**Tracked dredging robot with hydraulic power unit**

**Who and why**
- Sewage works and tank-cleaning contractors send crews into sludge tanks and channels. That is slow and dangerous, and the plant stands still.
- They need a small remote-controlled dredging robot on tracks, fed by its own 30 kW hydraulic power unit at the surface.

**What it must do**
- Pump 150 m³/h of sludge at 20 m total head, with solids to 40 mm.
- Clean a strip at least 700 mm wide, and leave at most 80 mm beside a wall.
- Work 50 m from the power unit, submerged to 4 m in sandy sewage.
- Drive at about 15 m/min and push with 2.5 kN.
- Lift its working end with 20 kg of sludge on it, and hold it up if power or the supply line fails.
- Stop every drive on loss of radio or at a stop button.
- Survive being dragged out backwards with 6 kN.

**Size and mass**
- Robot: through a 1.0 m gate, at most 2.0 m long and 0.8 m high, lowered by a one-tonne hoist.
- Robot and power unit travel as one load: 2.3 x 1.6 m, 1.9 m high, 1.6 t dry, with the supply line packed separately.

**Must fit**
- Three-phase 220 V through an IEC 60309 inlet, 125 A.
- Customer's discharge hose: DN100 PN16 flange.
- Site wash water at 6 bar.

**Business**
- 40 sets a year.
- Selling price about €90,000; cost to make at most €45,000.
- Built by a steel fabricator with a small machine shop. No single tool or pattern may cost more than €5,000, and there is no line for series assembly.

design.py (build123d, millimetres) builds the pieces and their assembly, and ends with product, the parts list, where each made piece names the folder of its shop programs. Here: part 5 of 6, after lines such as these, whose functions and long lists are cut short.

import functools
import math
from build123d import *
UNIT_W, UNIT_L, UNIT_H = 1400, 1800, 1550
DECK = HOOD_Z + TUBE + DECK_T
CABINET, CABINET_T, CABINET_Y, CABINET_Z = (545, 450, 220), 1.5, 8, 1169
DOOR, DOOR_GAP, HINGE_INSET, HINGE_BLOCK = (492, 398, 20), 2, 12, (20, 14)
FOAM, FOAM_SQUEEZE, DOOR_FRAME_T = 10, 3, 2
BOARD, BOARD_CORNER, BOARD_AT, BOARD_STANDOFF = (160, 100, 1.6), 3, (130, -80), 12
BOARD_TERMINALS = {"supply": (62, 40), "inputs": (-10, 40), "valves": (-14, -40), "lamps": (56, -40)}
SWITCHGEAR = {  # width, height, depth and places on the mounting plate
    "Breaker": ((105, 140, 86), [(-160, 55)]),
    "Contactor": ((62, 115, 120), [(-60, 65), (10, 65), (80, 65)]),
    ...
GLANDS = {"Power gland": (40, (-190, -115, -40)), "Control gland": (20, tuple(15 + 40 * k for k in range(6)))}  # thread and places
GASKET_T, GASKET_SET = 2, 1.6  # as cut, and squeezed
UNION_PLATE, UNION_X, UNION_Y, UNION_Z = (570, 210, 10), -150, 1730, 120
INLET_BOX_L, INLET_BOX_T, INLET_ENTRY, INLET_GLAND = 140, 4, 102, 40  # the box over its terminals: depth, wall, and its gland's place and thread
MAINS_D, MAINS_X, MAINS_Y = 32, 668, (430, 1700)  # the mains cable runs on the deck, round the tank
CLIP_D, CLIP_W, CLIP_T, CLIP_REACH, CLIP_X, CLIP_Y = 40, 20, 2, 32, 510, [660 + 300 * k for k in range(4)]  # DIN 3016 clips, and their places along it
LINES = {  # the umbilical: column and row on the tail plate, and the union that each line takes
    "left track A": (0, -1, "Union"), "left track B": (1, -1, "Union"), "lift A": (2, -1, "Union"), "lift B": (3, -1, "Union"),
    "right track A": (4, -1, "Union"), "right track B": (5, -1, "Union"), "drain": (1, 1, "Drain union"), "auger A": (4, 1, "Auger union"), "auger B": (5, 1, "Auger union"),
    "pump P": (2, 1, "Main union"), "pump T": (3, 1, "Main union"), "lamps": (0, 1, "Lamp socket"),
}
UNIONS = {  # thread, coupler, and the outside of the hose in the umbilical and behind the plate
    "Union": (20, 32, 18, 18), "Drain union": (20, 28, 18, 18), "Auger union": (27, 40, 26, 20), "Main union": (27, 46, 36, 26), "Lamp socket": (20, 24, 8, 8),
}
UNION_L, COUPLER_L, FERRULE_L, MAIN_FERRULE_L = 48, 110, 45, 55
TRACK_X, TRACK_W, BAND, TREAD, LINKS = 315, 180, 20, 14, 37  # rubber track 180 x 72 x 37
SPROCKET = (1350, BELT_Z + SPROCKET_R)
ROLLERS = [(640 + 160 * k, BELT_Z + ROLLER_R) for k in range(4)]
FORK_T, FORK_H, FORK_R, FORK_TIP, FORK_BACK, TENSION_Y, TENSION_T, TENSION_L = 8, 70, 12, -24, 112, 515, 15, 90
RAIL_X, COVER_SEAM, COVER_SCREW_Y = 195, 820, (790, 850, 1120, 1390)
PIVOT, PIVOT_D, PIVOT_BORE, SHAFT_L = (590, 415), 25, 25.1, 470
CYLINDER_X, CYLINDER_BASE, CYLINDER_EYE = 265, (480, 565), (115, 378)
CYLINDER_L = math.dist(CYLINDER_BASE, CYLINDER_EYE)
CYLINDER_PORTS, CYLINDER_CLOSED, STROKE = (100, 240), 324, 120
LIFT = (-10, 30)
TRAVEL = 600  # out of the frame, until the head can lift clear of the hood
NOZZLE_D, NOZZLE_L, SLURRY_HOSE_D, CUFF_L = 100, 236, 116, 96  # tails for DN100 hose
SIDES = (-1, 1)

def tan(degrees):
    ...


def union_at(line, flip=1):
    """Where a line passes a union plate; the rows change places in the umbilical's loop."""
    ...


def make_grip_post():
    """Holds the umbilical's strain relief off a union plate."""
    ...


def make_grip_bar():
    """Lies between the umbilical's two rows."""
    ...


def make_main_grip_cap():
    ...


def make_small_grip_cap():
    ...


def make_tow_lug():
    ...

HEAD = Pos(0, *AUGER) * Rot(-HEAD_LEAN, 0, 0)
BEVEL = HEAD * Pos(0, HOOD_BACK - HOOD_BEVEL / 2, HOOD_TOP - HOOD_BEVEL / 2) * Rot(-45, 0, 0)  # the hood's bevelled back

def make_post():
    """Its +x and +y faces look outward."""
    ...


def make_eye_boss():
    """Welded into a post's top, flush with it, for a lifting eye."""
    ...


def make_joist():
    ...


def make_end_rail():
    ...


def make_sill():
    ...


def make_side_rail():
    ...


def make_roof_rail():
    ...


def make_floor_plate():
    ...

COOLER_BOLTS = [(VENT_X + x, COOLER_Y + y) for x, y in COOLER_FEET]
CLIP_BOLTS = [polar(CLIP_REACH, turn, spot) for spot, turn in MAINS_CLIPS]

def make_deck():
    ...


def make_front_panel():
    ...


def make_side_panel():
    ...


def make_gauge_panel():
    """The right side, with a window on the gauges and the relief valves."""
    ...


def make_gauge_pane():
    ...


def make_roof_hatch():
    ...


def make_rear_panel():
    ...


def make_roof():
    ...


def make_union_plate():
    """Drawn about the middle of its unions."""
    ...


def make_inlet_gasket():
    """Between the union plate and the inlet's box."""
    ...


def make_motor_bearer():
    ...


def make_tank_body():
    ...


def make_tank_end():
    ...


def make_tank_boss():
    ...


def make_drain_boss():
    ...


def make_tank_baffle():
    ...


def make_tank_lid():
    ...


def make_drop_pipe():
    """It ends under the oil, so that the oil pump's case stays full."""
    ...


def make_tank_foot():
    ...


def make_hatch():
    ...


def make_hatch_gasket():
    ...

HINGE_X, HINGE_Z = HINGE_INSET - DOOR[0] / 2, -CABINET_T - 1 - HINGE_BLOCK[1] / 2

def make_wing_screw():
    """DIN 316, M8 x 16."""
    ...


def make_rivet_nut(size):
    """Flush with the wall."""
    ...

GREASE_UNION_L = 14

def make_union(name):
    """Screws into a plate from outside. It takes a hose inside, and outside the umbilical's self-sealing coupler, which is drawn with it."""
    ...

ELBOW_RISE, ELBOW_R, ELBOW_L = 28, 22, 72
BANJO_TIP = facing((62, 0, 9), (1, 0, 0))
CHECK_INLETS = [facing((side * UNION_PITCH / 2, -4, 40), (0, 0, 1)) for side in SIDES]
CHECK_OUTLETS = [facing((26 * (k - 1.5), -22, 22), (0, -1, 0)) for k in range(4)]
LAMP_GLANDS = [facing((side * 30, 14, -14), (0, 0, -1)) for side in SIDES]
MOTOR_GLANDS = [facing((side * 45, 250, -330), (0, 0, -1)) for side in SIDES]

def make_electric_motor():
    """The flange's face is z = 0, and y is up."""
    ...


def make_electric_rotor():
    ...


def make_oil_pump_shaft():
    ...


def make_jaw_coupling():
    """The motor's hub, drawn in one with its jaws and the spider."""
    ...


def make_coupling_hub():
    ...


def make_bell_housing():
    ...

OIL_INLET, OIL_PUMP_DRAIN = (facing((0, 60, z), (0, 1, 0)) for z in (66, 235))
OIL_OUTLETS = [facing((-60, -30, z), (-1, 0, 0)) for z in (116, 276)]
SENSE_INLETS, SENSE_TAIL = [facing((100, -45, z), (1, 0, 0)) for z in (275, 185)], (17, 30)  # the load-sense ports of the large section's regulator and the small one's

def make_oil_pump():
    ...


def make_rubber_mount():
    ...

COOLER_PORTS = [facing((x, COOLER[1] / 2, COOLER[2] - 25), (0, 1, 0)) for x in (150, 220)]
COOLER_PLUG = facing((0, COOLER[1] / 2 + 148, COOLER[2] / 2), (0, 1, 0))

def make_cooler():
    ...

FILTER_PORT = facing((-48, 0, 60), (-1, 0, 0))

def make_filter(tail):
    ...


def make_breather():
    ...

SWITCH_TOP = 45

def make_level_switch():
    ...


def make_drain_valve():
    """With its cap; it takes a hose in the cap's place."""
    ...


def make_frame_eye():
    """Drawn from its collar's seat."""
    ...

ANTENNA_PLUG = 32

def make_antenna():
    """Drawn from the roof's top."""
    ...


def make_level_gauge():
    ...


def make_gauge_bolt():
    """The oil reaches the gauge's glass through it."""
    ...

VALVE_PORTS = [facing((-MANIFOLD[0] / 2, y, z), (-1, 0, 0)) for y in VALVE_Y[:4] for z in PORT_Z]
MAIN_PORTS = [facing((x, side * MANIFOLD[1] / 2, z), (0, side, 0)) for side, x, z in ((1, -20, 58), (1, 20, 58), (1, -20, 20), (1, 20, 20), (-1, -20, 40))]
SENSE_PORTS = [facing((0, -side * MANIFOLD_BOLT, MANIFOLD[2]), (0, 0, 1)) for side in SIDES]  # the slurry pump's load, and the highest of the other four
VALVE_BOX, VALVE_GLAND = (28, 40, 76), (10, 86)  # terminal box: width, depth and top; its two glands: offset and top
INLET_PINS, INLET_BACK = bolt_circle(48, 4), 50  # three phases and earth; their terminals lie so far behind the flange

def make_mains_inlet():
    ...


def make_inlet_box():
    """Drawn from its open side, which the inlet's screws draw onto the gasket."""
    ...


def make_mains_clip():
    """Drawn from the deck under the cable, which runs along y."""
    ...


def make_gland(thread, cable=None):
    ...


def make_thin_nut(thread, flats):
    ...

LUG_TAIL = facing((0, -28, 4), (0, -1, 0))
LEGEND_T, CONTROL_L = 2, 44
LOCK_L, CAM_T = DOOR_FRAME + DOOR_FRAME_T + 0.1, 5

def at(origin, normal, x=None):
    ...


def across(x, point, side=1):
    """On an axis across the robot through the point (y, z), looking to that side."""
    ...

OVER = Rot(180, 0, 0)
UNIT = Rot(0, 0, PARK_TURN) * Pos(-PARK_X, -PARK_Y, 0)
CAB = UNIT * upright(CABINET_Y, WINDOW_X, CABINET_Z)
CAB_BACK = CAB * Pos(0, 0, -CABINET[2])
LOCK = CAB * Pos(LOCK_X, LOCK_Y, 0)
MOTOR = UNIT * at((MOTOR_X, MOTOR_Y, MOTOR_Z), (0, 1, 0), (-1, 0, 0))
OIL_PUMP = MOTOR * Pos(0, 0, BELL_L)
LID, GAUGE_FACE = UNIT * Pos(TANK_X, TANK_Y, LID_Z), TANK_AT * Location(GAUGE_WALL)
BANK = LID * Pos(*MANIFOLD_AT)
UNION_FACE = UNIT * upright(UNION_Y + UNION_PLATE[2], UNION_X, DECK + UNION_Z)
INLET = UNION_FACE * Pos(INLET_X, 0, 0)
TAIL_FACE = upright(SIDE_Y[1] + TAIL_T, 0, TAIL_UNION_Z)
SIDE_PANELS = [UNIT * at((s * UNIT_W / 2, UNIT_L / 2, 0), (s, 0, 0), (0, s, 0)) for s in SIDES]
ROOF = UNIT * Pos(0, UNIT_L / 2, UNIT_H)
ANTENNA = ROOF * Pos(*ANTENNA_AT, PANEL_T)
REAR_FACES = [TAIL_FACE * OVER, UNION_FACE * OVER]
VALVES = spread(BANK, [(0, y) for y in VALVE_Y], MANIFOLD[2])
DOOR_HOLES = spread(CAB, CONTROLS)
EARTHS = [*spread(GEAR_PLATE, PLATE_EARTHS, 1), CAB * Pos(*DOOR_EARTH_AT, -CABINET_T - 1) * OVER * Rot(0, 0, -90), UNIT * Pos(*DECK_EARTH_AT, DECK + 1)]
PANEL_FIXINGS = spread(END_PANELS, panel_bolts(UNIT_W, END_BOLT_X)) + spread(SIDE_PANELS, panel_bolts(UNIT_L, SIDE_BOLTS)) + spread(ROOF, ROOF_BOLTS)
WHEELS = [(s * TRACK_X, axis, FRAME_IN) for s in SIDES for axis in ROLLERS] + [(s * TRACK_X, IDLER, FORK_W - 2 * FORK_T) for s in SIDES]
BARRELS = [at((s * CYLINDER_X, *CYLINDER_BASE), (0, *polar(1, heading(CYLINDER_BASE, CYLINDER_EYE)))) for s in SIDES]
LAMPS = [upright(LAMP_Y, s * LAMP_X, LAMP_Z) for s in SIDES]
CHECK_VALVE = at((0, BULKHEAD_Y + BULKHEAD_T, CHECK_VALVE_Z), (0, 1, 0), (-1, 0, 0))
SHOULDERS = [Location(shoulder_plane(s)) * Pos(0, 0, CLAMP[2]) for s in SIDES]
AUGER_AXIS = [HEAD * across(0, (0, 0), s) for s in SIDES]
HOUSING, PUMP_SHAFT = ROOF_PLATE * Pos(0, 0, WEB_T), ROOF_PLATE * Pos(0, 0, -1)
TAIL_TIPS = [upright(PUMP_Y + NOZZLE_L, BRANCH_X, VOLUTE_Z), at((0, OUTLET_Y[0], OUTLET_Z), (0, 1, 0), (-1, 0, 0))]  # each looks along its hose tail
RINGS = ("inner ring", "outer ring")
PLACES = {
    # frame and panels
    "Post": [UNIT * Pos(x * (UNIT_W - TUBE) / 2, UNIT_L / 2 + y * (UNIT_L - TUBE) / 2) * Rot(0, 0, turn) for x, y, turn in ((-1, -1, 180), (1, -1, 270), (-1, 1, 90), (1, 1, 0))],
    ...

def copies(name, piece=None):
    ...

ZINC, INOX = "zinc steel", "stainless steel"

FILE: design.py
def standard_part(name, norm, size, length=None):
    label = f"{norm} {size}x{length}" if norm == "ISO2338" else f"{norm} M{size}" + (f"x{length}" if length else "")
    if name in ("Check valve screw", "Auger screw"):
        return {"bought": label, "material": INOX, "finish": INOX}
    return {"bought": label, "finish": "blackened steel" if name == "Guard screw" else ZINC}


# ======================================================================== Names of copies, joins and steps

def every(*names):
    return [f"{name}-{k + 1}" for name in names for k in range(len(PLACES[name]))]


def some(name, *numbers):
    return [f"{name}-{k}" for k in numbers]


def run(name, first, count):
    return some(name, *range(first, first + count))


def place_of(copy):
    name, _, number = copy.rpartition("-")
    return PLACES[name][int(number) - 1]


def point(place, x=0, y=0, z=0):
    return [round(v, 3) for v in (place * Pos(x, y, z)).position]


def way(place, x=0, y=0, z=1):
    return [round(v, 6) for v in ((place * Pos(x, y, z)).position - place.position).normalized()]


def joined(how, one, others):
    """One copy to each of the others, or two lists pair by pair."""
    return [[a, b, how] for a, b in zip([one] * len(others) if isinstance(one, str) else one, others, strict=True)]


def put(names, travel, x=0, y=0, z=None, frame=None):
    """Steps that bring each copy in from its own +z, or from (x, y, z) in its own or the given frame."""
    steps = {}
    for name in [names] if isinstance(names, str) else names:
        source = way(frame or place_of(name), x, y, (0 if x or y else 1) if z is None else z)
        steps.setdefault(tuple(source), {"put": [], "from": source, "travel": travel})["put"].append(name)
    return list(steps.values())


def bring(names, frame, *moves):
    """A step whose way out is several straight moves in this frame."""
    return [{"put": [names] if isinstance(names, str) else names, "path": [[round(v, 3) for v in (frame * Pos(*move)).position - frame.position] for move in moves]}]


def tucked(names, lift, *then):
    """Screws under an overhang: each leaves along its own z, then toward its side of the pattern along its own x."""
    middle = sum((place_of(name).position for name in names), Vector()) / len(names)
    sides = [math.copysign(1, -(place_of(name).inverse() * Pos(middle)).position.X) for name in names]
    return [step for name, side in zip(names, sides) for step in bring(name, place_of(name), (0, 0, lift), (35 * side, 0, 0), *then)]


def group(name, first, *steps):
    return [{"group": name, "steps": [{"put": first if isinstance(first, list) else [first]}, *(step for more in steps for step in more)]}]


def bearing(name, *numbers):
    return [f"{name} {race}-{k}" for k in numbers or [1] for race in RINGS]


WORLD = Pos()
HANDS = ((1, -1, "left"), (2, 1, "right"))


# ======================================================================== What moves as one

WHEEL_NAMES = [f"{hand} roller {k + 1}" for _, _, hand in HANDS for k in range(len(ROLLERS))] + [f"{hand} idler" for _, _, hand in HANDS]
WHEEL_COPIES, AXLE_COPIES = every("Roller", "Idler"), every("Roller axle", "Idler axle")


def earth_point(number):
    return [f"{name}-{number}" for name in ("Earth stud", "Earth lug", "Lock washer", "Earth nut")]


def on_plate(number, *names):
    """The copies on the tail plate (1), or on the power unit's union plate (2)."""
    return [copy for name in names for half in [len(PLACES[name]) // 2] for copy in run(name, 1 + half * (number - 1), half)]


BODIES = {
    "station": every("Post"),
    "oil pump": every("Electric rotor", "Jaw coupling", "Coupling hub", "Coupling screw", "Oil pump shaft"),
    "door": every("Door", "Lock body", "Legend holder", "Legend card", "Red lamp", "Green lamp", "Selector", "Start button", "Stop button", "Emergency stop", "Stop plate", "Control nut", "Cable clamp") + earth_point(5),
    "lock": every("Lock spindle", "Lock cam", "Cam washer", "Cam screw"),
    "chassis": [
        *every("Track", "Track frame", "Frame end", "Motor plate", "Tension plate", "Frame pad", "Fork", "Tension screw", "Tension nut", "Roller axle", "Idler axle", "Wheel inner ring", "Seal sleeve",
               "Roller bolt", "Idler washer", "Idler bolt", "Track bolt", "Track motor", "Chassis side", "Cross beam", "Belly plate", "Brow beam", "Cylinder lug", "Lifting ear", "Pivot boss", "Pivot shaft", "Bulkhead",
               "Tail plate", "Cover rail", "Outlet pipe", "Outlet flange", "Tow lug", "Check valve", "Check valve screw", "Front cover", "Cover", "Notch trim", "Edge trim", "Grommet", "Small rivet nut", "Cover bolt", "Lamp bracket", "Bracket screw", "Lamp body", "Lamp face",
               "Lamp lenses", "Lamp nut", "Water pipe", "Pipe hose end", "Water coupling", "Pipe clamp", "Motor screw"),
        *run("Hose end", 1, 4), "Hose cuff-2", *run("Hose clamp", 3, 2), *run("End washer", 3, 2), *run("Wedge washer", 3, 2), *run("End screw", 3, 2), *run("Clamp screw", 1, 8), *run("Cylinder pin", 1, 2), *run("Pin circlip", 1, 2),
        *on_plate(1, *UNIONS, "Grip post", "Grip bar", "Grip bar screw", "Main grip cap", "Small grip cap", "Grip cap screw")],
    **{f"{hand} sprocket": [*(f"{name}-{k}" for name in ("Sprocket", "Sprocket hub", "Orbital shaft", "End washer", "Wedge washer", "End screw")), *run("Sprocket washer", 6 * k - 5, 6), *run("Sprocket bolt", 6 * k - 5, 6)] for k, _, hand in HANDS},
    **{name: [wheel, *run("Wheel outer ring", 2 * k + 1, 2), *run("Wheel seal", 2 * k + 1, 2)] for k, (name, wheel) in enumerate(zip(WHEEL_NAMES, WHEEL_COPIES))},
    **{f"{hand} barrel": [f"Cylinder barrel-{k}", *run("Banjo", 2 * k - 1, 2)] for k, _, hand in HANDS},
    **{f"{hand} rod": [f"Piston rod-{k}", f"Rod end-{k}"] for k, _, hand in HANDS},
    "head": [
        *every("Hood", "Hood rib", "Grease block", "Grease union", "Guard", "Head beam", "Guard screw", "Guard bar", "Guard tab", "End plate", "Head lug", "Scraper", "Scraper screw", "Scraper nut",
               "Gear case", "Gear drum", "Case top", "Case stay", "Filler plug", "Drain plug", "Cartridge", "Cartridge screw", "Carrier", "Carrier screw", "Carrier shim", "Oil seal", "Carrier seal", "Trunnion", "Trunnion bolt", "Grease nipple",
               "Pinion outer ring", "Socket outer ring", "Carrier outer ring", "Hub inner ring", "Lower outer ring", "Thrust outer ring", "Grease can", "Lubricator drive", "Grease cup",
               "Spray bracket", "Spray clamp", "Spray bar", "Nozzle socket", "Nozzle", "Spray elbow", "Forearm", "Rear arm", "Arm foot", "Foot screw", "Arm boss", "Arm bush", "Auger motor", "Motor elbow",
               "Duct", "Duct end", "Shelf", "Shelf screw", "Dowel", "Wear plate", "Volute", "Back plate", "O-ring", "Casing screw", "Pump housing", "Housing ring", "Oil plug", "Seal seat", "Seat ring",
               "Motor flange", "Flange screw", "Piston motor", "Piston screw", "Port screw"),
        *run("Main hose end", 1, 2), *run("Wear sleeve", 3, 2), "Hose end-5", "Hose cuff-1", *run("Hose clamp", 1, 2), *run("Clamp screw", 9, 4), *run("Cylinder pin", 3, 2), *run("Pin circlip", 3, 2)],
    "pinion": [*every("Pinion shaft", "Bevel pinion", "Auger motor shaft", "Pinion circlip", "Pinion inner ring", "Socket inner ring"), *some("Key", 1, 2)],
    "auger": every("Auger shaft", "Bevel wheel", "Wheel key", "Carrier inner ring", "Drive hub", "Auger tube", "Bearing hub", "Left flight", "Right flight", "Hub outer ring", "Seal cup", "Hub seal", "Hub cap",
                   "Auger screw") + run("Wear sleeve", 1, 2),
    "impeller": [*every("Impeller", "Impeller shim", "Pump shaft", "Piston shaft", "Seal head", "Pump circlip", "Lower inner ring", "Thrust inner ring"), "End washer-5", "Wedge washer-5", "End screw-5", "Key-3"],
}


def welded(*seams):
    """Each seam is one copy and the copies welded to it."""
    return [pair for one, *others in seams for pair in joined("weld", one, others)]


def nearest_frame_tube(fixing):
    """The post or rail whose axis passes nearest to a panel's bolt."""
    def distance(copy):
        x, y, z = (place_of(copy).inverse() * fixing).position
        return math.hypot(y, x if copy in every("Post") else z)
    return min(every("Post", "End rail", "Side rail", "Roof rail"), key=distance)


# The machined flanges of motors, carriers and cartridge, the seal and wear sleeves and the seal cups take flange sealant. Screws with neither lock washer nor lock nut take thread locker,
# which also seals the tapped holes of gear case, pump housing and tank. Neither is drawn
JOINS = [
    *welded(  # frame, tank and cabinet
        *((f"Post-{k}", *some("Joist", end), *some("End rail", end, end + 2), *(f"{name}-{side}" for name in ("Sill", "Side rail", "Roof rail"))) for k, side, end in ((1, 1, 1), (2, 2, 1), (3, 1, 2), (4, 2, 2))),
        *((f"{name}-{k}", *run("Joist", first, count)) for k in (1, 2) for name, first, count in (("Sill", 3, 3), ("Side rail", 6, 3), ("Roof rail", 9, 1))),
        ("Floor plate-1", *run("Joist", 1, 5), *every("Sill", "Lashing lug")),
        ("Deck-1", *run("Joist", 6, 3), *some("End rail", 1, 2), *every("Side rail", "Union plate", "Motor bearer", "Cabinet stand")),
        every("Tank body", "Tank end", "Tank baffle", "Tank lid", "Tank foot", "Tank boss", "Drain boss"), every("Tank lid", "Tank end", "Drop pipe"), ("Union plate-1", *on_plate(2, "Grip post")),
        every("Cabinet shell", "Cabinet front", "Door frame", "Hinge block"),
        ("Mounting plate-1", *run("Earth stud", 1, 4)), ("Door-1", "Earth stud-5"), ("Deck-1", "Earth stud-6")),
    *joined("weld", every("Post"), every("Eye boss")),
    *welded(  # track frames and chassis
        *((f"Track frame-{k}", f"Frame end-{k}", f"Tension plate-{k}", *run("Frame pad", 2 * k - 1, 2)) for k in (1, 2)), *((f"Frame end-{k}", f"Motor plate-{k}") for k in (1, 2)),
        *((f"Chassis side-{k}", f"Pivot boss-{k}", *every("Cross beam", "Belly plate", "Brow beam", "Bulkhead", "Tail plate")) for k in (1, 2)),
        every("Brow beam", "Cylinder lug", "Lifting ear"), every("Bulkhead", "Cover rail"), every("Tail plate", "Cover rail", "Outlet pipe", "Tow lug") + on_plate(1, "Grip post"), every("Outlet pipe", "Outlet flange")),
    *welded(  # arms, head and augers
        *(seam for k in (1, 2) for seam in ((f"Forearm-{k}", f"Arm foot-{k}", f"Rear arm-{k}"), (f"Rear arm-{k}", f"Arm boss-{k}"), (f"End plate-{k}", *every("Guard bar"), *some("Guard tab", 3 - k, k + 2)))),
        every("Hood", "End plate", "Hood rib", "Grease block", "Head beam", "Head lug", "Gear case", "Case stay", "Duct", "Shelf"), every("Duct", "Duct end", "Shelf"),
        every("Gear case", "Gear drum", "Case top", "Case stay", "Grease block"), every("Case top", "Spray bracket"), every("Spray bar", "Nozzle socket"),
        *((f"Auger tube-{k}", f"Drive hub-{k}", f"Bearing hub-{k}", *every(f"{hand.title()} flight")) for k, _, hand in HANDS)),
    *(pair for k, (wheel, axle) in enumerate(zip(WHEEL_COPIES, AXLE_COPIES))
      for pair in joined("press", axle, run("Wheel inner ring", 2 * k + 1, 2)) + joined("press", wheel, run("Wheel outer ring", 2 * k + 1, 2) + run("Wheel seal", 2 * k + 1, 2))),
    *joined("press", "Pinion shaft-1", every("Pinion inner ring", "Socket inner ring")), *joined("press", "Auger shaft-1", every("Carrier inner ring")),
    *joined("press", "Pump shaft-1", every("Lower inner ring", "Thrust inner ring", "Seal head")), *joined("press", every("Back plate", "Pump housing"), every("Seal seat")),
    *joined("press", every("Wear plate", "Back plate"), every("O-ring")),  # they only sit snug in their grooves
    *joined("press", 2 * every("Carrier"), every("Oil seal", "Carrier seal")), *joined("press", 3 * every("Bearing hub"), every("Hub outer ring", "Seal cup", "Hub cap")),
    *joined("press", every("Seal cup"), every("Hub seal")), *joined("press", 2 * every("Auger shaft") + every("Trunnion"), every("Wear sleeve")),
    *joined("press", "Cartridge-1", every("Pinion outer ring")), *joined("press", "Shelf-1", every("Dowel")), *joined("press", "Front cover-1", every("Grommet")),
    *joined("crimp", [*map(nearest_frame_tube, PANEL_FIXINGS), *some("Cabinet stand", 1, 1, 2, 2), *len(COOLER_BOLTS + CLIP_BOLTS) * ["Deck-1"]], every("Rivet nut")),
    *joined("crimp", 4 * ["Brow beam-1"] + 8 * ["Cover-1"], every("Small rivet nut")), *joined("crimp", 8 * ["Roof-1"] + 4 * ["Gauge panel-1"], every("Hatch rivet nut")),
    *joined("press", every("Arm boss"), every("Arm bush")), *joined("press", every("Hinge block"), every("Hinge pin")),
    *joined("press", "Cabinet shell-1", every("Plate standoff")), *joined("press", "Mounting plate-1", every("Board standoff")),
    *joined("clamp", 2 * some("Water pipe", 1, 1, 2, 2), every("Pipe clamp")), *joined("clamp", "Spray bar-1", every("Spray clamp")),
    *joined("press", every("Hose cuff"), every("Volute", "Outlet pipe")), *joined("clamp", some("Hose cuff", 1, 1, 2, 2), every("Hose clamp")),
    *joined("glue", every("Legend holder"), every("Legend card")), *joined("glue", "Door-1", every("Cable clamp")),
    *joined("glue", every("Door frame", "Cover", "Front cover"), every("Door seal", "Notch trim", "Edge trim")),
    *joined("crimp", 2 * every("Water pipe"), every("Pipe hose end", "Water coupling")), *joined("crimp", "Spray bar-1", every("Spray elbow")),  # cutting rings, whose nuts can be undone
]


def hinge(name, on, moves, place, **more):
    """A hinge about the z axis of this place."""
    return {"name": name, "type": "hinge", "on": on, "moves": moves, "at": point(place), "axis": way(place), **more}


JOINTS = [
    # The robot only stands on the floor plate, and drives and steers freely within its umbilical's 50 m. This slide is its way out of the frame
    {"name": "travel", "type": "slide", "on": "station", "moves": "chassis", "axis": [0, -1, 0], "range": [0, TRAVEL], "lifts_off": True, "loose": True},
    *(hinge(f"{hand} track", "chassis", f"{hand} sprocket", across(side * TRACK_X, SPROCKET)) for _, side, hand in HANDS),
    *(hinge(name, "chassis", name, across(x, axis)) for name, (x, axis, _) in zip(WHEEL_NAMES, WHEELS)),
    hinge("lift", "chassis", "head", across(0, PIVOT, -1), range=list(LIFT)),
    *(hinge(f"{hand} cylinder", "chassis", f"{hand} barrel", across(side * CYLINDER_X, CYLINDER_BASE)) for _, side, hand in HANDS),
    *({"name": f"{hand} stroke", "type": "slide", "on": f"{hand} barrel", "moves": f"{hand} rod", "axis": way(BARRELS[k - 1]),
       "range": [round(CYLINDER_CLOSED - CYLINDER_L, 1), round(CYLINDER_CLOSED + STROKE - CYLINDER_L, 1)]} for k, _, hand in HANDS),
    hinge("auger", "head", "auger", AUGER_AXIS[1]), hinge("pinion", "head", "pinion", HEAD), hinge("impeller", "head", "impeller", PUMP_SHAFT * OVER),
    hinge("oil pump", "station", "oil pump", MOTOR),
    # The door opens only with its key, and the terminals behind it are finger-safe (EN 60204-1, 6.2.2 a).
    hinge("door", "station", "door", CAB * at((HINGE_X, 0, HINGE_Z), (0, -1, 0)), range=[0, 100], after={"lock": 90}, holds_by="hand"),
    hinge("lock", "door", "lock", LOCK, range=[0, 90], holds_by=["Lock spindle-1", "Lock body-1"]),
]


# ======================================================================== Order of assembly

def wheel_steps(k):
    ends = (2 * k + 1, 2 * k + 2)
    return group(WHEEL_NAMES[k], WHEEL_COPIES[k], put(AXLE_COPIES[k], 130), put(bearing("Wheel", *ends), 30), put(some("Wheel seal", *ends), 20), put(some("Seal sleeve", *ends), 20))


def track_steps(k, side, hand):
    rollers = range(4 * k - 4, 4 * k)
    return [*(step for wheel in (*rollers, 7 + k) for step in wheel_steps(wheel)), *group(
        f"{hand} track unit", f"Track frame-{k}",
        put(f"Frame end-{k}", 20, y=1, frame=WORLD), put(f"Motor plate-{k}", 20, y=1, frame=WORLD), put(f"Tension plate-{k}", 130, z=-1, frame=WORLD), put(run("Frame pad", 2 * k - 1, 2), 20),
        put(f"Tension nut-{k}", 90, z=-1, frame=WORLD), bring(f"Tension screw-{k}", WORLD, (0, TENSION_L + 5, 0), (0, 0, -90)), put(f"Fork-{k}", 180, y=-1), put(f"@{hand} idler", 160, y=-1, frame=WORLD),
        put(run("Idler washer", 2 * k - 1, 2), 10), put(run("Idler bolt", 2 * k - 1, 2), 40),
        *(put(f"@{WHEEL_NAMES[wheel]}", 90, z=-1, frame=WORLD) for wheel in rollers), put(run("Roller bolt", 8 * k - 7, 8), 30),
        put([f"Track motor-{k}", f"Orbital shaft-{k}"], 70, z=-1), put(run("Motor screw", 4 * k - 3, 4), 150),
        put(f"Sprocket hub-{k}", 120), put(f"End washer-{k}", 80), put(f"Wedge washer-{k}", 80), put(f"End screw-{k}", 100),
        put(f"Sprocket-{k}", 90), put(run("Sprocket washer", 6 * k - 5, 6), 90), put(run("Sprocket bolt", 6 * k - 5, 6), 90),
        [{"put": [f"Track-{k}"], "in_place": "wound"}])]  # it is endless, and levered on with the idler backed off

def side_steps(k, side, hand):
    """What is built aside for one side of the head."""
    return [
        *group(f"{hand} carrier", f"Carrier-{k}", put(f"Oil seal-{k}", 30, z=-1), put(f"Carrier seal-{k}", 15, z=-1), put(f"Carrier shim-{k}", 20, z=-1), put(f"Grease union-{2 + k}", 15)),
        *group(f"{hand} seal cup", f"Seal cup-{k}", put(f"Hub seal-{k}", 25)),
        *group(f"{hand} trunnion", f"Trunnion-{k}", put(f"Wear sleeve-{2 + k}", 60, z=-1), put(f"Grease nipple-{k}", 30)),
        *group(f"{hand} auger", f"Auger tube-{k}", put(f"Drive hub-{k}", 40, z=-1), put(f"Bearing hub-{k}", 25), *(put(flight, 80, y=side) for flight in every(f"{hand.title()} flight")),
               put(f"Hub cap-{k}", 55), put(bearing("Hub", k), 45), put(f"@{hand} seal cup", 25, frame=AUGER_AXIS[k - 1])),
        *group(f"{hand} arm", f"Forearm-{k}", put(f"Arm foot-{k}", 20, z=-1), put(f"Rear arm-{k}", 40), put(f"Arm boss-{k}", 55), put(f"Arm bush-{k}", 55)),
        *group(f"{hand} cylinder", [f"Cylinder barrel-{k}", f"Piston rod-{k}"], put(f"Rod end-{k}", 30, z=-1), put(run("Banjo", 2 * k - 1, 2), 15)),
    ]


def grip_steps(number):
    """The umbilical is laid in, and clamped."""
    return [*put(f"Grip bar-{number}", 30, frame=REAR_FACES[number - 1]), *put(on_plate(number, "Grip bar screw"), 40),
            *put(f"Main grip cap-{number}", 30, y=1), *put(f"Small grip cap-{number}", 30, y=-1), *put(on_plate(number, "Grip cap screw"), 50)]


ROBOT_STEPS = [
    *(step for hand in HANDS for step in track_steps(*hand) + side_steps(*hand)),
    *group("auger shaft", "Auger shaft-1", put(every("Wheel key"), 15, x=1), put("Bevel wheel-1", 130), put(bearing("Carrier", 1, 2), 90), put(run("Wear sleeve", 1, 2), 70)),
    *group("pinion shaft", "Pinion shaft-1", put(bearing("Socket"), 35)),
    *group("pinion", "Cartridge-1", put("@pinion shaft", 175, frame=HEAD), put(bearing("Pinion"), 60, z=-1), put(some("Key", 1, 2), 60, x=1), put("Bevel pinion-1", 45, z=-1), put("Pinion circlip-1", 10, z=-1)),
    *group("back plate", "Back plate-1", put("Seal seat-1", 45, z=-1), put("Seat ring-1", 35), put("O-ring-2", 30, z=-1)),
    *group("wear plate", "Wear plate-1", put("O-ring-1", 30, z=-1)),
    *group("pump shaft", "Pump shaft-1", put(bearing("Lower"), 130, z=-1), put(bearing("Thrust"), 40), put("Pump circlip-1", 10)),
    *group("slurry pump", "Pump housing-1", put("Seal seat-2", 45, z=-1), put("@pump shaft", 230, frame=WORLD), put("Motor flange-1", 20), put(every("Flange screw"), 35),
           put("Seal head-1", 95, z=-1), put("Housing ring-1", 70, z=-1), put("@back plate", 110, z=-1, frame=WORLD), put(run("Casing screw", 7, 4), 70),
           put("Impeller shim-1", 45, z=-1), put("Key-3", 130, x=1), put("Impeller-1", 50), put("End washer-5", 40), put("Wedge washer-5", 40), put("End screw-5", 60), put("Volute-1", 140, z=-1),
           put(run("Casing screw", 1, 6), 190), put(every("Oil plug"), 120), put(every("Piston motor", "Piston shaft"), 75, z=-1), put(every("Piston screw"), 200), put(["Hose end-5", *run("Main hose end", 1, 2)], 20)),
    *group("spray bar", "Spray bar-1", *(put(f"Nozzle socket-{k}", 300, x=side) for k, side in ((2, -1), (1, -1), (3, 1), (4, 1))), put(every("Nozzle"), 15), put(every("Spray elbow"), 25)),
    *group("gear case", "Gear case-1", put("Gear drum-1", 30, y=-1), put("Case top-1", 10), put(every("Spray bracket"), 20), put("Case stay-1", 40, x=1), put(every("Grease block"), 20, x=1)),
    *group("head", "Hood-1", put("@gear case", 220, y=-1, frame=HEAD), put(every("Hood rib"), 220, y=-1, frame=HEAD),
           put("End plate-1", 20, z=-1), put("End plate-2", 20), put(every("Guard bar", "Guard tab"), 30), put("Head beam-1", 20),
           put(every("Head lug"), 20, frame=HEAD), put("Shelf-1", 40, y=1), put("Duct-1", 90, z=-1), put("Duct end-1", 20, z=-1),
           put("Scraper-1", 90, y=-1), put(every("Scraper screw"), 30), put(every("Scraper nut"), 20),
           put(run("Grease union", 1, 2), 15), put(every("Drain plug", "Filler plug"), 15),
           bring("@auger shaft", HEAD, (200, 0, 0), (0, -200, 0)), *(bring(f"@{hand} carrier", HEAD, (90 * side, 0, 0), (0, -240, 0)) for _, side, hand in HANDS), put(every("Carrier screw"), 370),
           *(bring(f"@{hand} auger", HEAD, (45.5 * side, 0, 0), (0, -60, 0), (-25 * side, 0, 0), (0, -220, 0)) for _, side, hand in HANDS), put(every("Auger screw"), 180),
           *(put(f"@{hand} trunnion", 100, frame=AUGER_AXIS[k - 1]) for k, _, hand in HANDS), put(every("Trunnion bolt"), 20),
           put("@pinion", 200, frame=HEAD), put(every("Auger motor", "Auger motor shaft"), 60, z=-1), put(every("Cartridge screw"), 40), put("Port screw-1", 15), put(every("Motor elbow"), 15),
           put(every("Grease can", "Grease cup"), 20), put("Lubricator drive-1", 10),
           put(some("Spray clamp", 1, 2), 20), put("@spray bar", 50, frame=HEAD), put(some("Spray clamp", 3, 4), 20, z=-1), put(run("Clamp screw", 9, 4), 50),
           put(every("Dowel"), 30), put("@wear plate", 400, frame=WORLD), put("@slurry pump", 400, frame=WORLD), put(every("Shelf screw"), 35),
           put("Hose cuff-1", 110, z=-1), put("Hose clamp-2", 100, z=-1), put("Hose clamp-1", 60, z=-1), put(["@left arm", "@right arm"], 30, frame=BEVEL), put(every("Foot screw"), 25),
           put("Guard-1", 60, y=-1), put(every("Guard screw"), 15)),
    *group("front cover", "Front cover-1", put("Edge trim-1", 15, y=1), put(every("Grommet"), 15)),
    *group("cover", "Cover-1", put("Notch trim-1", 220, y=-1), put(run("Small rivet nut", 5, 8), 20)),
    *group("robot", "Chassis side-1", put(every("Cross beam", "Bulkhead"), 30, x=1, frame=WORLD), put("Chassis side-2", 30), put(every("Pivot boss"), 40), put("Belly plate-1", 20, z=-1),
           put("Brow beam-1", 20, frame=WORLD), put(every("Cylinder lug"), 60, y=-1, frame=WORLD), put(every("Lifting ear"), 20, y=1), put("Tail plate-1", 20, z=-1), put(every("Cover rail"), 70),
           put("Outlet pipe-1", 120), put("Outlet flange-1", 25, z=-1), put("Tow lug-1", 20, y=1), put(on_plate(1, "Grip post"), 20), put(on_plate(1, *UNIONS), 55), put("Check valve-1", 120, y=1), put(every("Check valve screw"), 55),
           *(put(f"@{hand} track unit", 170, x=side, frame=WORLD) for _, side, hand in HANDS),
           *(bring(run("Track bolt", 8 * k - 7, 8), WORLD, (-70 * side, 0, 0), (0, 0, 60), (0, 20, 0), (0, 0, 400)) for k, side, _ in HANDS),
           *(bring(run("Hose end", 2 * k - 1, 2), WORLD, (0, -20, 0), (-50 * side, 0, 0), (0, 0, 500)) for k, side, _ in HANDS),
           *(bring(name, WORLD, (0, -110, 0), (0, 0, 400)) for name in ("Hose cuff-2", "Hose clamp-4", "Hose clamp-3")),
           put("@head", 400, y=-1, frame=WORLD), put("Pivot shaft-1", 480), put(run("End washer", 3, 2), 10), put(run("Wedge washer", 3, 2), 10), put(run("End screw", 3, 2), 25),
           put(["@left cylinder", "@right cylinder"], 100, y=1, frame=BARRELS[0]), put(every("Cylinder pin"), 60, z=-1), put(every("Pin circlip"), 10),
           put("@front cover", 170, frame=WORLD), put("@cover", 170, frame=WORLD), put(every("Cover bolt"), 20), put(run("Small rivet nut", 1, 4), 20), put(every("Lamp bracket"), 20), put(every("Bracket screw"), 20),
           put(every("Lamp body", "Lamp lenses", "Lamp face"), 25), put(every("Lamp nut"), 20),
           put(run("Pipe clamp", 1, 4), 20), *(put(f"Water pipe-{k}", 30, frame=SHOULDERS[k - 1]) for k in (1, 2)), put(every("Pipe hose end", "Water coupling"), 20), put(run("Pipe clamp", 5, 4), 20, z=-1), put(run("Clamp screw", 1, 8), 50),
           grip_steps(1)),
]


def earth_steps(*numbers):
    return [step for names in zip(*map(earth_point, numbers)) for step in put(names, 20)]


UNIT_GROUPS = [
    *group("tank lid", "Tank lid-1", put("Drop pipe-1", 20, z=-1)),
    *group("tank", "Tank body-1", put(every("Tank boss"), 20, z=-1), put("Tank baffle-1", 430, y=1), put("Tank end-1", 20), put("Tank end-2", 20, z=-1), put("@tank lid", 280, frame=LID), put(every("Tank foot", "Drain boss"), 20, z=-1),
           put("Level gauge-1", 20), put(every("Gauge bolt"), 40), put("Level switch-1", 200), put("Hatch gasket-1", 10), put("Hatch-1", 10), put(every("Return filter", "Suction filter"), 310),
           put(every("Lid bolt"), 25), put(["Breather-1", "Hose end-6", "Main hose end-3"], 20), put("Manifold-1", 20), put(every("Manifold screw"), 95), put("Pressure gauge-1", 20),
           put(every("Track valve", "Lift valve", "Auger valve", "Pump valve"), 20), put(every("Valve screw"), 55)),
    *group("oil pump", every("Oil pump", "Oil pump shaft"), put("Coupling hub-1", 50, z=-1), put("Coupling screw-2", 30)),
    *group("motor and pump", every("Electric motor", "Electric rotor"), put("Jaw coupling-1", 100), put("Coupling screw-1", 30), put("Bell housing-1", 180), tucked(every("Bell bolt"), 40),
           put("@oil pump", 100, frame=OIL_PUMP), put(every("Oil pump bolt"), 380)),
    *group("switchgear", "Mounting plate-1", put(every("Board standoff"), 20, z=-1), earth_steps(1, 2, 3, 4), put(every(*SWITCHGEAR, "Valve board"), 20), put(every("Device screw", "Board screw"), 15)),
    *group("cabinet", "Cabinet shell-1", put(every("Plate standoff"), 20, z=-1), put("Door frame-1", 40), put(every("Hinge block"), 40, frame=CAB), put("Cabinet front-1", 20),
           put(every(*GLANDS), 20), bring(every(*(f"{name} nut" for name in GLANDS)), CAB, (0, 0, 20), (0, 30, 0), (0, 0, 210)), put("@switchgear", 220, frame=CAB), put(every("Plate screw"), 220)),
    *group("door", "Door-1", earth_steps(5), put(every("Cable clamp"), 20),
           put(every("Legend holder", "Stop plate"), 10), put(every("Legend card"), 10), put(every("Red lamp", "Green lamp", "Selector", "Start button", "Stop button", "Emergency stop"), 50),
           put(every("Lock body", "Lock spindle"), 35), put(every("Control nut"), 50), put("Lock cam-1", 10, z=-1), put("Cam washer-1", 10), put("Cam screw-1", 15)),
    *group("roof", "Roof-1", put(run("Hatch rivet nut", 1, 8), 20), put(every("Roof hatch"), 10), put(run("Wing screw", 1, 8), 20), put("Antenna-1", 40), put("Antenna nut-1", 40)),
    *group("gauge panel", "Gauge panel-1", put(run("Hatch rivet nut", 9, 4), 20), put("Gauge pane-1", 10), put(run("Wing screw", 9, 4), 20)),
]

ORDER = [
    *ROBOT_STEPS, *UNIT_GROUPS, {"put": ["Post-1"]},
    *put("Sill-1", 60, y=1, frame=UNIT), *put("Post-3", 60, y=1, frame=UNIT), *put(run("Joist", 1, 5), 60, x=1, frame=UNIT), *put(some("Post", 2, 4), 60, x=1, frame=UNIT), *put("Sill-2", 60, y=-1),
    *put("Floor plate-1", UNIT_H), *put(every("Lashing lug"), 80, frame=UNIT), *put(run("Joist", 6, 3), 800), *put(every("Side rail") + some("End rail", 1, 2), 60, y=-1), *put("Deck-1", 750),
    *put(every("Motor bearer", "Cabinet stand", "Union plate"), 750, frame=UNIT), *put(on_plate(2, "Grip post"), 20), *put("Joist-9", 60), *put(every("Roof rail"), 60), *put(some("End rail", 3, 4), 60), *put(every("Eye boss"), 60),
    *earth_steps(6), *put(every("Rivet nut"), 20),
    *put([*on_plate(2, *UNIONS), "Mains inlet-1"], 130), *put("Inlet gasket-1", 50), *put("Inlet box-1", 50), *put(every("Inlet screw"), 130), *put("Inlet gland-1", 20),
    *put(every("Rubber mount"), 25), *bring("@motor and pump", UNIT, (0, 0, 50), (-650, 0, 0)), *tucked(every("Mount nut"), 25),
    *bring("@tank", UNIT, (0, 0, 15), (750, 0, 0)), *bring("Drain valve-1", UNIT, (0, 0, -80), (300, 0, 0)), *put(every("Tank bolt"), 35), *tucked(every("Tank nut"), 70), *put("Cooler-1", 320, y=-1), *tucked(every("Cooler bolt"), 23, (0, 0, 700)),
    *put(every("Mains clip"), 50), *put(every("Clip bolt"), 50),
    *put("@cabinet", 300, frame=CAB), *bring(every("Cabinet screw"), CAB, (0, 60, 0), (0, 0, 250)),
    {**bring("@door", CAB, (-15, 0, 0), (0, 0, 80))[0], "turn": {"at": point(CAB, DOOR[0] / 2 - FOAM / 2, 0, -LOCK_L), "axis": [0, 0, 1], "angle": 2.6}},  # the cam is hooked behind the door frame first
    *put(every("Hinge pin"), 35), {"put": ["Door seal-1"], "in_place": "wound"},  # stuck on from the roll with the door open
    *put(every("Front panel", "Rear panel", "Side panel"), 140), *put("@gauge panel", 60, frame=SIDE_PANELS[1]), *put("@roof", 60, frame=ROOF), *put(every("Panel bolt"), 25), *put(every("Frame eye"), 40), *grip_steps(2),
    *put("@robot", 1700, y=-1, frame=WORLD),
]


# ======================================================================== Hoses and cables

# Oil hoses are SAE 100R17 (21 MPa), whose least bend radii are 50, 65, 90, 120 and 150 for bores of 6, 10, 13, 19 and 25.
AUGER_HOSE = UNIONS["Auger union"][3]


def via(body, frame, *corners):
    return [(body, (frame * Pos(*corner)).position) for corner in corners]


def leaving(body, place, tip, straight):
    """The end of a cable at tip along this place's z, and its first corner."""
    return via(body, place, (0, 0, tip), (0, 0, tip + straight))


def cable(d, *runs, finish="black rubber", widest=10):
    """Runs from corner to corner; the bends are as wide as the straights allow, up to a radius of so many diameters."""
    bodies, corners = zip(*(stop for stops in runs for stop in stops))
    legs = [b - a for a, b in zip(corners, corners[1:])]
    needs = [0, *(tan(a.get_angle(b) / 2) for a, b in zip(legs, legs[1:])), 0]
    room = [(leg.length - 2) / max(a + b, 0.01) for leg, a, b in zip(legs, needs, needs[1:])]
    through = [(bodies[0], corners[0], legs[0])]
    for k in range(1, len(legs)):
        reach = needs[k] * min(widest * d, room[k - 1], room[k])
        through += [(bodies[k], corners[k] + leg.normalized() * reach * side, leg) for side, leg in zip(SIDES, legs[k - 1:]) if reach > 1]
    through.append((bodies[-1], corners[-1], legs[-1]))
    return {"d": d, "finish": finish, "through": [[body, [round(v, 1) for v in spot], [round(v, 3) for v in leg.normalized()]] for body, spot, leg in through]}


def tail_union(line):
    return TAIL_FACE * Pos(*union_at(line))


def unit_union(line):
    return UNION_FACE * Pos(*union_at(line, -1))


def from_tail(line, straight):
    return leaving("chassis", tail_union(line), UNION_L, straight)


def into_unit_union(line, straight):
    return leaving("station", unit_union(line), UNION_L, straight)[::-1]


def through_notch(line, height):
    """From the tail plate under the cover, and up through its notch; the arch is the slack for the lift."""
    x = union_at(line)[0]
    return from_tail(line, 400) + via("chassis", WORLD, (x, COVER_SEAM + 10, height))


def umbilical(line):
    reach = 690 - 3 * union_at(line)[1]
    return cable(UNIONS[LINES[line][2]][2], leaving("chassis", tail_union(line) * OVER, COUPLER_L, reach + 290), leaving("station", unit_union(line) * OVER, COUPLER_L, reach)[::-1], widest=30)


def elbow_tip(copy, sunk=0):
    return place_of(copy) * at((ELBOW_L, 0, ELBOW_RISE + ELBOW_R - sunk), (1, 0, 0))


ROBOT_LINES = [
    *(cable(18, from_tail(line, 70), via("chassis", WORLD, (math.copysign(196, union_at(line)[0]), y, z)), leaving("chassis", place_of(f"Hose end-{k}"), FERRULE_L, straight)[::-1])
      for k, line, y, z, straight in ((1, "left track A", 1190, 470, 85), (2, "left track B", 1130, 470, 140), (4, "right track A", 1130, 470, 140), (3, "right track B", 1190, 470, 85))),
    *(cable(18, from_tail(line, 380), leaving("chassis", CHECK_VALVE * Location(inlet), FERRULE_L, 50)[::-1]) for line, inlet in zip(("lift B", "lift A"), CHECK_INLETS)),
    *(cable(12, leaving("chassis", CHECK_VALVE * Location(CHECK_OUTLETS[outlet]), 30, 58), via("chassis", WORLD, (side * (x - 10), 520, 452)), via("head", WORLD, (side * x, y, z), *arch),
            leaving(f"{hand} barrel", place_of(f"Banjo-{2 * k - 1 + front}") * Location(BANJO_TIP), 0, straight)[::-1])
      for k, side, hand in HANDS
      for front, outlet, (x, y, z), arch, straight in ((0, 3 * (side < 0), (112, 450, 490), [(side * 110, 290, 560)], 25), (1, 1 + (side < 0), (88, 440, 560), [], 60))),
    *(cable(26, through_notch(line, 740), via("head", WORLD, (x, 700, 745)), leaving("head", place_of(f"Main hose end-{k}"), MAIN_FERRULE_L, 50)[::-1]) for k, line, x in ((1, "pump P", 0), (2, "pump T", 55))),
    cable(18, through_notch("drain", 760), via("head", WORLD, (-110, 620, 770)), leaving("head", place_of("Hose end-5"), FERRULE_L, 95)[::-1]),
    *(cable(AUGER_HOSE, through_notch(line, 690), via("head", WORLD, (x, 480, z)), leaving("head", elbow_tip(f"Motor elbow-{k}"), 0, 130)[::-1]) for k, line, x, z in ((1, "auger A", 100, 725), (2, "auger B", 135, 755))),
    cable(8, through_notch("lamps", 620), via("chassis", WORLD, (-140, 700, 620)), leaving("chassis", LAMPS[0] * Location(LAMP_GLANDS[0]), 0, 64)[::-1]),
    cable(8, leaving("chassis", LAMPS[0] * Location(LAMP_GLANDS[1]), 0, 54), via("chassis", place_of("Grommet-1"), (0, 0, 45), (0, 0, -45)),
          via("chassis", place_of("Grommet-2"), (0, 0, -45), (0, 0, 45)), leaving("chassis", LAMPS[1] * Location(LAMP_GLANDS[0]), 0, 54)[::-1], widest=4),
    *(cable(6, leaving("head", place_of(f"Grease union-{k}"), GREASE_UNION_L, 11), leaving("head", place_of(f"Grease union-{k + 2}"), GREASE_UNION_L, 11)[::-1]) for k in (1, 2)),
    *(cable(22, leaving("chassis", place_of(f"Pipe hose end-{k}"), 52, 32), via("chassis", WORLD, (side * 342, 555, 548)), via("head", WORLD, (side * 440, 390, 440)), leaving("head", elbow_tip(f"Spray elbow-{k}", 10), 0, 45)[::-1]) for k, side, _ in HANDS),
    # The slurry hose lies in a bow, which is drawn out as the head rises.
    cable(SLURRY_HOSE_D, leaving("head", TAIL_TIPS[0] * OVER, 0, 135), via("chassis", WORLD, (85, 905, 370), (85, 1130, 370)), leaving("chassis", TAIL_TIPS[1] * OVER, 0, 82)[::-1]),
]

VALVE_LINES = [f"{name} {port}" for name in ("auger", "left track", "lift", "right track") for port in "AB"]
LANE_X, LANE_PITCH, LANES = -140, 21, 6  # the hoses' lanes between motor and tank; the auger's run under the last two


def valve_hose(k, line):
    port, lane, height = BANK * Location(VALVE_PORTS[k ^ 1]), LANE_X + LANE_PITCH * ((k - 2) % LANES), DECK + UNION_Z + union_at(line, -1)[1]
    _, y, z = (UNIT.inverse() * port).position
    return cable(UNIONS[LINES[line][2]][3], via("station", port, (0, 0, FERRULE_L)), via("station", UNIT, (lane, y, z), (lane, y, height), (lane, 1330, height)), into_unit_union(line, 110), widest=5)


def main_port(k, straight):
    return leaving("station", BANK * Location(MAIN_PORTS[k]), MAIN_FERRULE_L, straight)


def cooler_port(k, straight):
    return leaving("station", place_of("Cooler-1") * Location(COOLER_PORTS[k]), MAIN_FERRULE_L, straight)


def sense_line(inlet, port):
    """Over the oil pump and its suction hose, and clear of the filter's lid."""
    inlet, port, tail, straight, height = OIL_PUMP * Location(inlet), BANK * Location(port), SENSE_TAIL[1], 64, 1405
    (x, y, _), (_, lane, _) = ((UNIT.inverse() * end * Pos(0, 0, tail + straight)).position for end in (inlet, port))
    return cable(12, leaving("station", inlet, tail, straight), via("station", UNIT, (x, y, height), (60, lane, height)), leaving("station", port, tail, straight + 12)[::-1], widest=5)


UNIT_LINES = [
    cable(50, leaving("station", place_of("Suction filter-1") * Location(FILTER_PORT), 50, 382), via("station", OIL_PUMP * Location(OIL_INLET), (0, 0, 22))),
    cable(26, leaving("station", OIL_PUMP * Location(OIL_OUTLETS[0]), MAIN_FERRULE_L, 135), via("station", UNIT, (60, 1670, 1410)), main_port(1, 385)[::-1], widest=5),
    cable(26, leaving("station", OIL_PUMP * Location(OIL_OUTLETS[1]), MAIN_FERRULE_L, 335), main_port(0, 325)[::-1], widest=5),
    *(valve_hose(k, line) for k, line in enumerate(VALVE_LINES)),
    *(cable(26, main_port(k, y - 1285), via("station", UNIT, (x, y - 30, 872), (UNION_X + union_at(line)[0], turn, 872)), into_unit_union(line, straight), widest=5)
      for k, line, x, y, turn, straight in ((2, "pump P", 360, 1600, 1450, 70), (3, "pump T", 420, 1645, 1495, 35))),
    cable(18, leaving("station", place_of("Hose end-6"), FERRULE_L, 110), via("station", UNIT, (-120, 1620, 1440), (-215, 1600, 1190), (-234, 1500, 1040)), into_unit_union("drain", 130)),
    cable(26, main_port(4, 135), via("station", UNIT, (0, 700, 1440)), cooler_port(0, 250)[::-1]),
    cable(26, cooler_port(1, 250), leaving("station", place_of("Return filter-1") * Location(FILTER_PORT), 50, 130)[::-1]),
    # The oil pump's case drain, and a load-sense line of 6 mm bore to each of its regulators.
    cable(26, leaving("station", OIL_PUMP * Location(OIL_PUMP_DRAIN), MAIN_FERRULE_L, 243), leaving("station", place_of("Main hose end-3"), MAIN_FERRULE_L, 125)[::-1], widest=5),
    *(sense_line(*ends) for ends in zip(SENSE_INLETS, SENSE_PORTS)),
]


def terminal(name, number, column, row, rise=45):
    """A wire's end on a terminal screw of the switchgear, and its first corner."""
    (width, height, depth), _ = SWITCHGEAR[name]
    return leaving("station", place_of(f"{name}-{number}") * Pos(column * width / 3.5, row * (height - 38) / 2, 0), 0.75 * depth - 4, rise)


def board_terminal(x, y):
    return leaving("station", place_of("Valve board-1") * Pos(x, y, 0), BOARD[2] + 10, 60)


def gland(name, number, inside, outside):
    """From inside the cabinet or the inlet's box, through a gland."""
    return via("station", place_of(f"{name}-{number}"), (0, 0, -inside), (0, 0, outside))


def valve_plug(k, side, rise=28):
    return leaving("station", VALVES[k] * Pos(0, side * VALVE_GLAND[0], 0), VALVE_GLAND[1], rise)


def control_plug(k, x, y=0):
    return leaving("door", DOOR_HOLES[k] * Pos(5 * x, 7 * y, LEGEND_T) * OVER, CONTROL_L, 18)


def auxiliary(number, side, rise):
    """On a contactor's auxiliary contact."""
    return leaving("station", place_of(f"Contactor-{number}") * Pos(18 * side, -14, 0), SWITCHGEAR["Contactor"][0][2], rise)


def earth_tail(k, straight=10, body="station"):
    return leaving(body, EARTHS[k] * Location(LUG_TAIL), 0, straight)


def wire(d, colour, start, *rest):
    return cable(d, start, *rest[:-1], rest[-1][::-1], finish=f"{colour} plastic")


PHASES, DOOR_CHAIN = ((-1, "brown"), (0, "black"), (1, "grey")), (0, 1, 2, 3, 4, 9, 8, 7, 6, 5)
EARTH = "#9ab820"
HINGE_LOOP = [via("door", clamp, (36, 0, 50), (28, 0, 7), (-35, 0, 7)) + via("station", clamp, (-60, 0, 70)) for clamp in PLACES["Cable clamp"]]
DOOR_SLACK = via("station", CAB_BACK, (-160, -190, 150), (-160, -190, 80))  # the receiver's lead hangs in a loop, which the door draws out as it opens

# Mains, 3 x 220 V 100 A: inlet with a sealed box over its terminals, 4 x 35 mm2 cable in two glands and six clips, 125 A breaker, 35 mm2 links, main and delta contactors (58 A each, 16 mm2), star contactor (33 A, 10 mm2),
#   overload relay, two 4 x 16 mm2 cables, 30 kW motor. A 6 A breaker guards the thin cables to the cooler's fan (0.9 A) and the 24 V supply.
#   Mains, motor, door and frame each have their earth stud.
# 24 V 10 A: the door's lamps and buttons, the receiver, the starter's timer and coils, and the valve board.
#   The emergency stop, the stop button, the receiver's stop relay, the overload relay and the oil switch lie in series before the timer and the coils: each stops the oil pump, and so every drive.
#   The main contactor's NO contact bridges the start button, so the motor runs on, and never restarts by itself. Star and delta each feed their coil through the other's NC contact.
#   The receiver, with its antenna on the roof, pulses eight proportional solenoids (0.8 A each, four at once) through the board, and switches the slurry pump's (1.25 A) and the lamps (1.5 A).
#   Cables of several cores are drawn as one, from device to device
# Oil, 16 MPa: the pump's large section (88 L/min) feeds the slurry pump through the cartridge valve, its small one (50 L/min) the tracks (4.5 each), the lift (4) and the auger (22).
#   Each section's regulator feels its circuit's load through a line of its own, and strokes up until it stands 2 MPa above that or gives its full flow.
#   Up to 7.5 L/min of leakage and control oil drain to the tank through a 19 mm hose; the case stays under 0.5 bar, even cold.
#   Both swing back to no flow at rest, so the motor starts unloaded. Closed centres hold tracks and auger, and the check valve the head.
#   Slurry pump: valve, hoses, cooler and filter lose 1.9 MPa; 90 N m need 13.2 of the 14.1 left, and 26 kW at 1900 rpm. Auger: 300 N m need 12.4 MPa, and 5 kW at 100 rpm.
#   The power control holds the sum at 29 kW: with the auger at its full torque and the tracks driving, the slurry pump slows to some 1800 rpm.
#   Umbilical: 25 mm bore for the slurry pump, 19 mm for the auger, 10 mm for the rest. The site's water hose goes on the two couplings.
WIRING = [
    cable(MAINS_D, gland("Inlet gland", 1, 15, 65), via("station", UNIT * Pos(0, 0, DECK + CLIP_D / 2), (CLIP_X - 45, MAINS_Y[1]), (MAINS_X, MAINS_Y[1]), (MAINS_X, MAINS_Y[0]), (CLIP_X - 45, MAINS_Y[0])),
          gland("Power gland", 1, 25, MAINS_Y[0] - CABINET_Y - CABINET[2])[::-1], widest=4),
    *(wire(9, colour, leaving("station", INLET * Pos(x, y), INLET_BACK, UNION_PLATE[2] + GASKET_SET + INLET_ENTRY - INLET_BACK - x / 3), via("station", place_of("Inlet gland-1"), (y / 3, -x / 3, -15)))
      for (x, y), colour in zip(INLET_PINS, ("brown", "black", "grey", EARTH))),
    *(wire(9, colour, terminal("Breaker", 1, column, -1, 40), via("station", CAB_BACK, (-215 + 12 * column, -110, 120)), via("station", place_of("Power gland-1"), (8 * column, 0, -25), (8 * column, 0, -100))) for column, colour in PHASES),
    wire(7, EARTH, earth_tail(0), via("station", CAB_BACK, (-205, -150, 70)), via("station", place_of("Power gland-1"), (0, -9, -25), (0, -9, -60))),
    wire(7, EARTH, earth_tail(1), via("station", CAB_BACK, (-228, -45, 100), (-135, -140, 100)), via("station", place_of("Power gland-2"), (0, -9, -25), (0, -9, -70))),
    wire(7, EARTH, earth_tail(2), via("station", CAB_BACK, (-245, 5, 75), (-250, -205, 75), (-20, -205, 75)), gland("Control gland", 1, 70, 70), earth_tail(5, 40)),
    wire(4, EARTH, earth_tail(4, 12, "door"), via("station", CAB, (-235, -170, -70), (-235, 50, -120)), earth_tail(3)),
    *(wire(9, colour, terminal("Breaker", 1, column, 1, 88 + 10 * column), terminal("Contactor", 1, column, 1, 62 + 10 * column)) for column, colour in PHASES),
    *(wire(d, colour, terminal("Contactor", k, column, row, 44 + 8 * column), terminal("Contactor", k + 1, column, row, 44 + 8 * column)) for d, k, row in ((7, 1, 1), (6, 2, -1)) for column, colour in PHASES),
    *(wire(4, "black", terminal("Contactor", 3, column, 1, 22), terminal("Contactor", 3, column + 1, 1, 22)) for column in (-1, 0)),  # star point
    *(wire(7, colour, terminal("Contactor", 1, column, -1, 45), terminal("Overload relay", 1, column, 1, 56)) for column, colour in PHASES),
    *(wire(7, colour, terminal(name, 1 + k, column, -1, 50), via("station", place_of(f"Power gland-{k + 2}"), (8 * column, 0, -25), (8 * column, 0, -140))) for k, name in enumerate(("Overload relay", "Contactor")) for column, colour in PHASES),
    *(cable(26, gland("Power gland", 2 + k, 25, 150 + 45 * k), via("station", UNIT, (-40 - 40 * k, 375 + 50 * k, 1170 + 60 * k)), leaving("station", MOTOR * Location(MOTOR_GLANDS[1 - k]), 30, 370 - 70 * k)[::-1], widest=4) for k in range(2)),
    wire(7, "grey", terminal("Breaker", 1, 1, 1, 105), terminal("Control breaker", 1, -1, 1, 115)), wire(7, "grey", terminal("Control breaker", 1, 1, -1, 110), terminal("Power supply", 1, 0, 1, 85)),
    wire(6, "red", terminal("Power supply", 1, 1, -1, 40), board_terminal(*BOARD_TERMINALS["supply"])),
    wire(6, "red", terminal("Power supply", 1, -1, -1, 70), terminal("Radio receiver", 1, -1, 1, 120)),
    wire(8, "grey", terminal("Radio receiver", 1, 1, -1, 100), board_terminal(*BOARD_TERMINALS["inputs"])),
    wire(4, "blue", terminal("Radio receiver", 1, 0, 1, 95), terminal("Overload relay", 1, 0, 1, 50)), wire(4, "blue", terminal("Overload relay", 1, 1, 1, 50), terminal("Starter timer", 1, 0, -1, 55)),
    *(wire(4, "blue", terminal("Starter timer", 1, 2 - k, 1, 60 + 6 * k), via("station", place_of(f"Contactor-{k}"), (0, 0, 120), (0, 0, 140))) for k in (1, 2, 3)),
    wire(6, "grey", control_plug(0, -1), HINGE_LOOP[0], terminal("Power supply", 1, 0, -1, 60)), wire(6, "grey", control_plug(5, -1), HINGE_LOOP[1], DOOR_SLACK, terminal("Radio receiver", 1, -1, -1, 60)),
    wire(4, "blue", control_plug(5, 0, 1), HINGE_LOOP[2], auxiliary(1, -1, 30)), wire(4, "blue", auxiliary(2, 1, 18), auxiliary(3, -1, 18)),  # hold-in and interlock
    cable(6, terminal("Radio receiver", 1, 0, -1, 80), via("station", CAB_BACK, (-100, -120, 150)), gland("Control gland", 5, 110, 70), via("station", UNIT, (630, 420, 1460)), leaving("station", ANTENNA * OVER, ANTENNA_PLUG, 60)[::-1]),
    cable(6, terminal("Starter timer", 1, 1, -1, 50), gland("Control gland", 6, 110, 50), via("station", UNIT, (630, 470, 1420)), leaving("station", place_of("Level switch-1"), SWITCH_TOP, 85)[::-1]),
    *(wire(4, "grey", control_plug(a, 1), control_plug(b, -1)) for a, b in zip(DOOR_CHAIN, DOOR_CHAIN[1:])),
    cable(12, board_terminal(*BOARD_TERMINALS["valves"]), gland("Control gland", 3, 75, 120), via("station", UNIT, (580, 400, 1440)), via("station", VALVES[0], (200, -10, 100)), valve_plug(0, -1, 50)[::-1]),
    *(cable(5, valve_plug(k, 1), valve_plug(k + 1, -1)[::-1]) for k in range(4)),
    cable(8, board_terminal(*BOARD_TERMINALS["lamps"]), gland("Control gland", 4, 75, 90), via("station", UNIT, (630, 420, 960), (640, 620, 875), (640, 1660, 875), (-150, 1670, 875), (-330, 1560, 900)), into_unit_union("lamps", 70)),
    cable(9, terminal("Control breaker", 1, 0, -1, 60), gland("Control gland", 2, 125, 100), via("station", UNIT, (0, 330, 1100)), leaving("station", place_of("Cooler-1") * Location(COOLER_PLUG), 0, 40)[::-1]),
]

CABLES = [*WIRING, *ROBOT_LINES, *(umbilical(line) for line in LINES), *UNIT_LINES]

if __name__ == "__main__":
    assembly = Compound(children=[
        *copies("Post", make_post()),  # Post
        *copies("Joist", make_joist()),  # Joist
        *copies("End rail", make_end_rail()),  # End rail
        *copies("Sill", make_sill()),  # Sill
        *copies("Side rail", make_side_rail()),  # Side rail
        *copies("Roof rail", make_roof_rail()),  # Roof rail
        *copies("Floor plate", make_floor_plate()),  # Floor plate
        *copies("Deck", make_deck()),  # Deck
        *copies("Eye boss", make_eye_boss()),  # Eye boss
        *copies("Frame eye", make_frame_eye()),  # Frame eye
        *copies("Lashing lug", make_tow_lug()),  # Lashing lug
        *copies("Front panel", make_front_panel()),  # Front panel
        *copies("Rear panel", make_rear_panel()),  # Rear panel
        *copies("Side panel", make_side_panel()),  # Side panel
        *copies("Gauge panel", make_gauge_panel()),  # Gauge panel
        *copies("Gauge pane", make_gauge_pane()),  # Gauge pane
        *copies("Roof", make_roof()),  # Roof
        *copies("Roof hatch", make_roof_hatch()),  # Roof hatch
        *copies("Hatch rivet nut", make_rivet_nut(8)),  # Hatch rivet nut
        *copies("Wing screw", make_wing_screw()),  # Wing screw
        *copies("Antenna", make_antenna()),  # Antenna
        *copies("Antenna nut", make_thin_nut(12, 17)),  # Antenna nut
        *copies("Panel bolt"),  # Panel bolt
        *copies("Rivet nut", make_rivet_nut(8)),  # Rivet nut
        *copies("Union plate", make_union_plate()),  # Union plate
        *copies("Mains inlet", make_mains_inlet()),  # Mains inlet
        *copies("Inlet screw"),  # Inlet screw
        *copies("Inlet gasket", make_inlet_gasket()),  # Inlet gasket
        *copies("Inlet box", make_inlet_box()),  # Inlet box
        *copies("Inlet gland", make_gland(INLET_GLAND, MAINS_D)),  # Inlet gland
        *copies("Mains clip", make_mains_clip()),  # Mains clip
        *copies("Clip bolt"),  # Clip bolt
        *copies("Union", make_union("Union")),  # Union
        *copies("Drain union", make_union("Drain union")),  # Drain union
        *copies("Auger union", make_union("Auger union")),  # Auger union
        *copies("Main union", make_union("Main union")),  # Main union
        *copies("Lamp socket", make_union("Lamp socket")),  # Lamp socket
        *copies("Grip post", make_grip_post()),  # Grip post
        *copies("Grip bar", make_grip_bar()),  # Grip bar
        *copies("Grip bar screw"),  # Grip bar screw
        *copies("Main grip cap", make_main_grip_cap()),  # Main grip cap
        *copies("Small grip cap", make_small_grip_cap()),  # Small grip cap
        *copies("Grip cap screw"),  # Grip cap screw
        *copies("Motor bearer", make_motor_bearer()),  # Motor bearer
        *copies("Rubber mount", make_rubber_mount()),  # Rubber mount
        *copies("Mount nut"),  # Mount nut
        *copies("Electric motor", make_electric_motor()),  # Electric motor
        *copies("Electric rotor", make_electric_rotor()),  # Electric rotor
        *copies("Jaw coupling", make_jaw_coupling()),  # Jaw coupling
        *copies("Coupling hub", make_coupling_hub()),  # Coupling hub
        *copies("Coupling screw"),  # Coupling screw
        *copies("Bell housing", make_bell_housing()),  # Bell housing
        *copies("Oil pump", make_oil_pump()),  # Oil pump
        *copies("Oil pump shaft", make_oil_pump_shaft()),  # Oil pump shaft
        *copies("Bell bolt"),  # Bell bolt
        *copies("Oil pump bolt"),  # Oil pump bolt
        *copies("Cooler", make_cooler()),  # Cooler
        *copies("Cooler bolt"),  # Cooler bolt
        *copies("Tank body", make_tank_body()),  # Tank body
        *copies("Tank end", make_tank_end()),  # Tank end
        *copies("Tank boss", make_tank_boss()),  # Tank boss
        *copies("Drain boss", make_drain_boss()),  # Drain boss
        *copies("Tank baffle", make_tank_baffle()),  # Tank baffle
        *copies("Tank lid", make_tank_lid()),  # Tank lid
        *copies("Drop pipe", make_drop_pipe()),  # Drop pipe
        *copies("Tank foot", make_tank_foot()),  # Tank foot
        *copies("Tank bolt"),  # Tank bolt
        *copies("Tank nut"),  # Tank nut
        *copies("Hatch gasket", make_hatch_gasket()),  # Hatch gasket
        *copies("Hatch", make_hatch()),  # Hatch
        *copies("Lid bolt"),  # Lid bolt
        *copies("Return filter", make_filter(30)),  # Return filter
        *copies("Suction filter", make_filter(52)),  # Suction filter
        *copies("Breather", make_breather()),  # Breather
        *copies("Level gauge", make_level_gauge()),  # Level gauge
        *copies("Gauge bolt", make_gauge_bolt()),  # Gauge bolt
        *copies("Drain valve", make_drain_valve()),  # Drain valve
        *copies("Level switch", make_level_switch()),  # Level switch
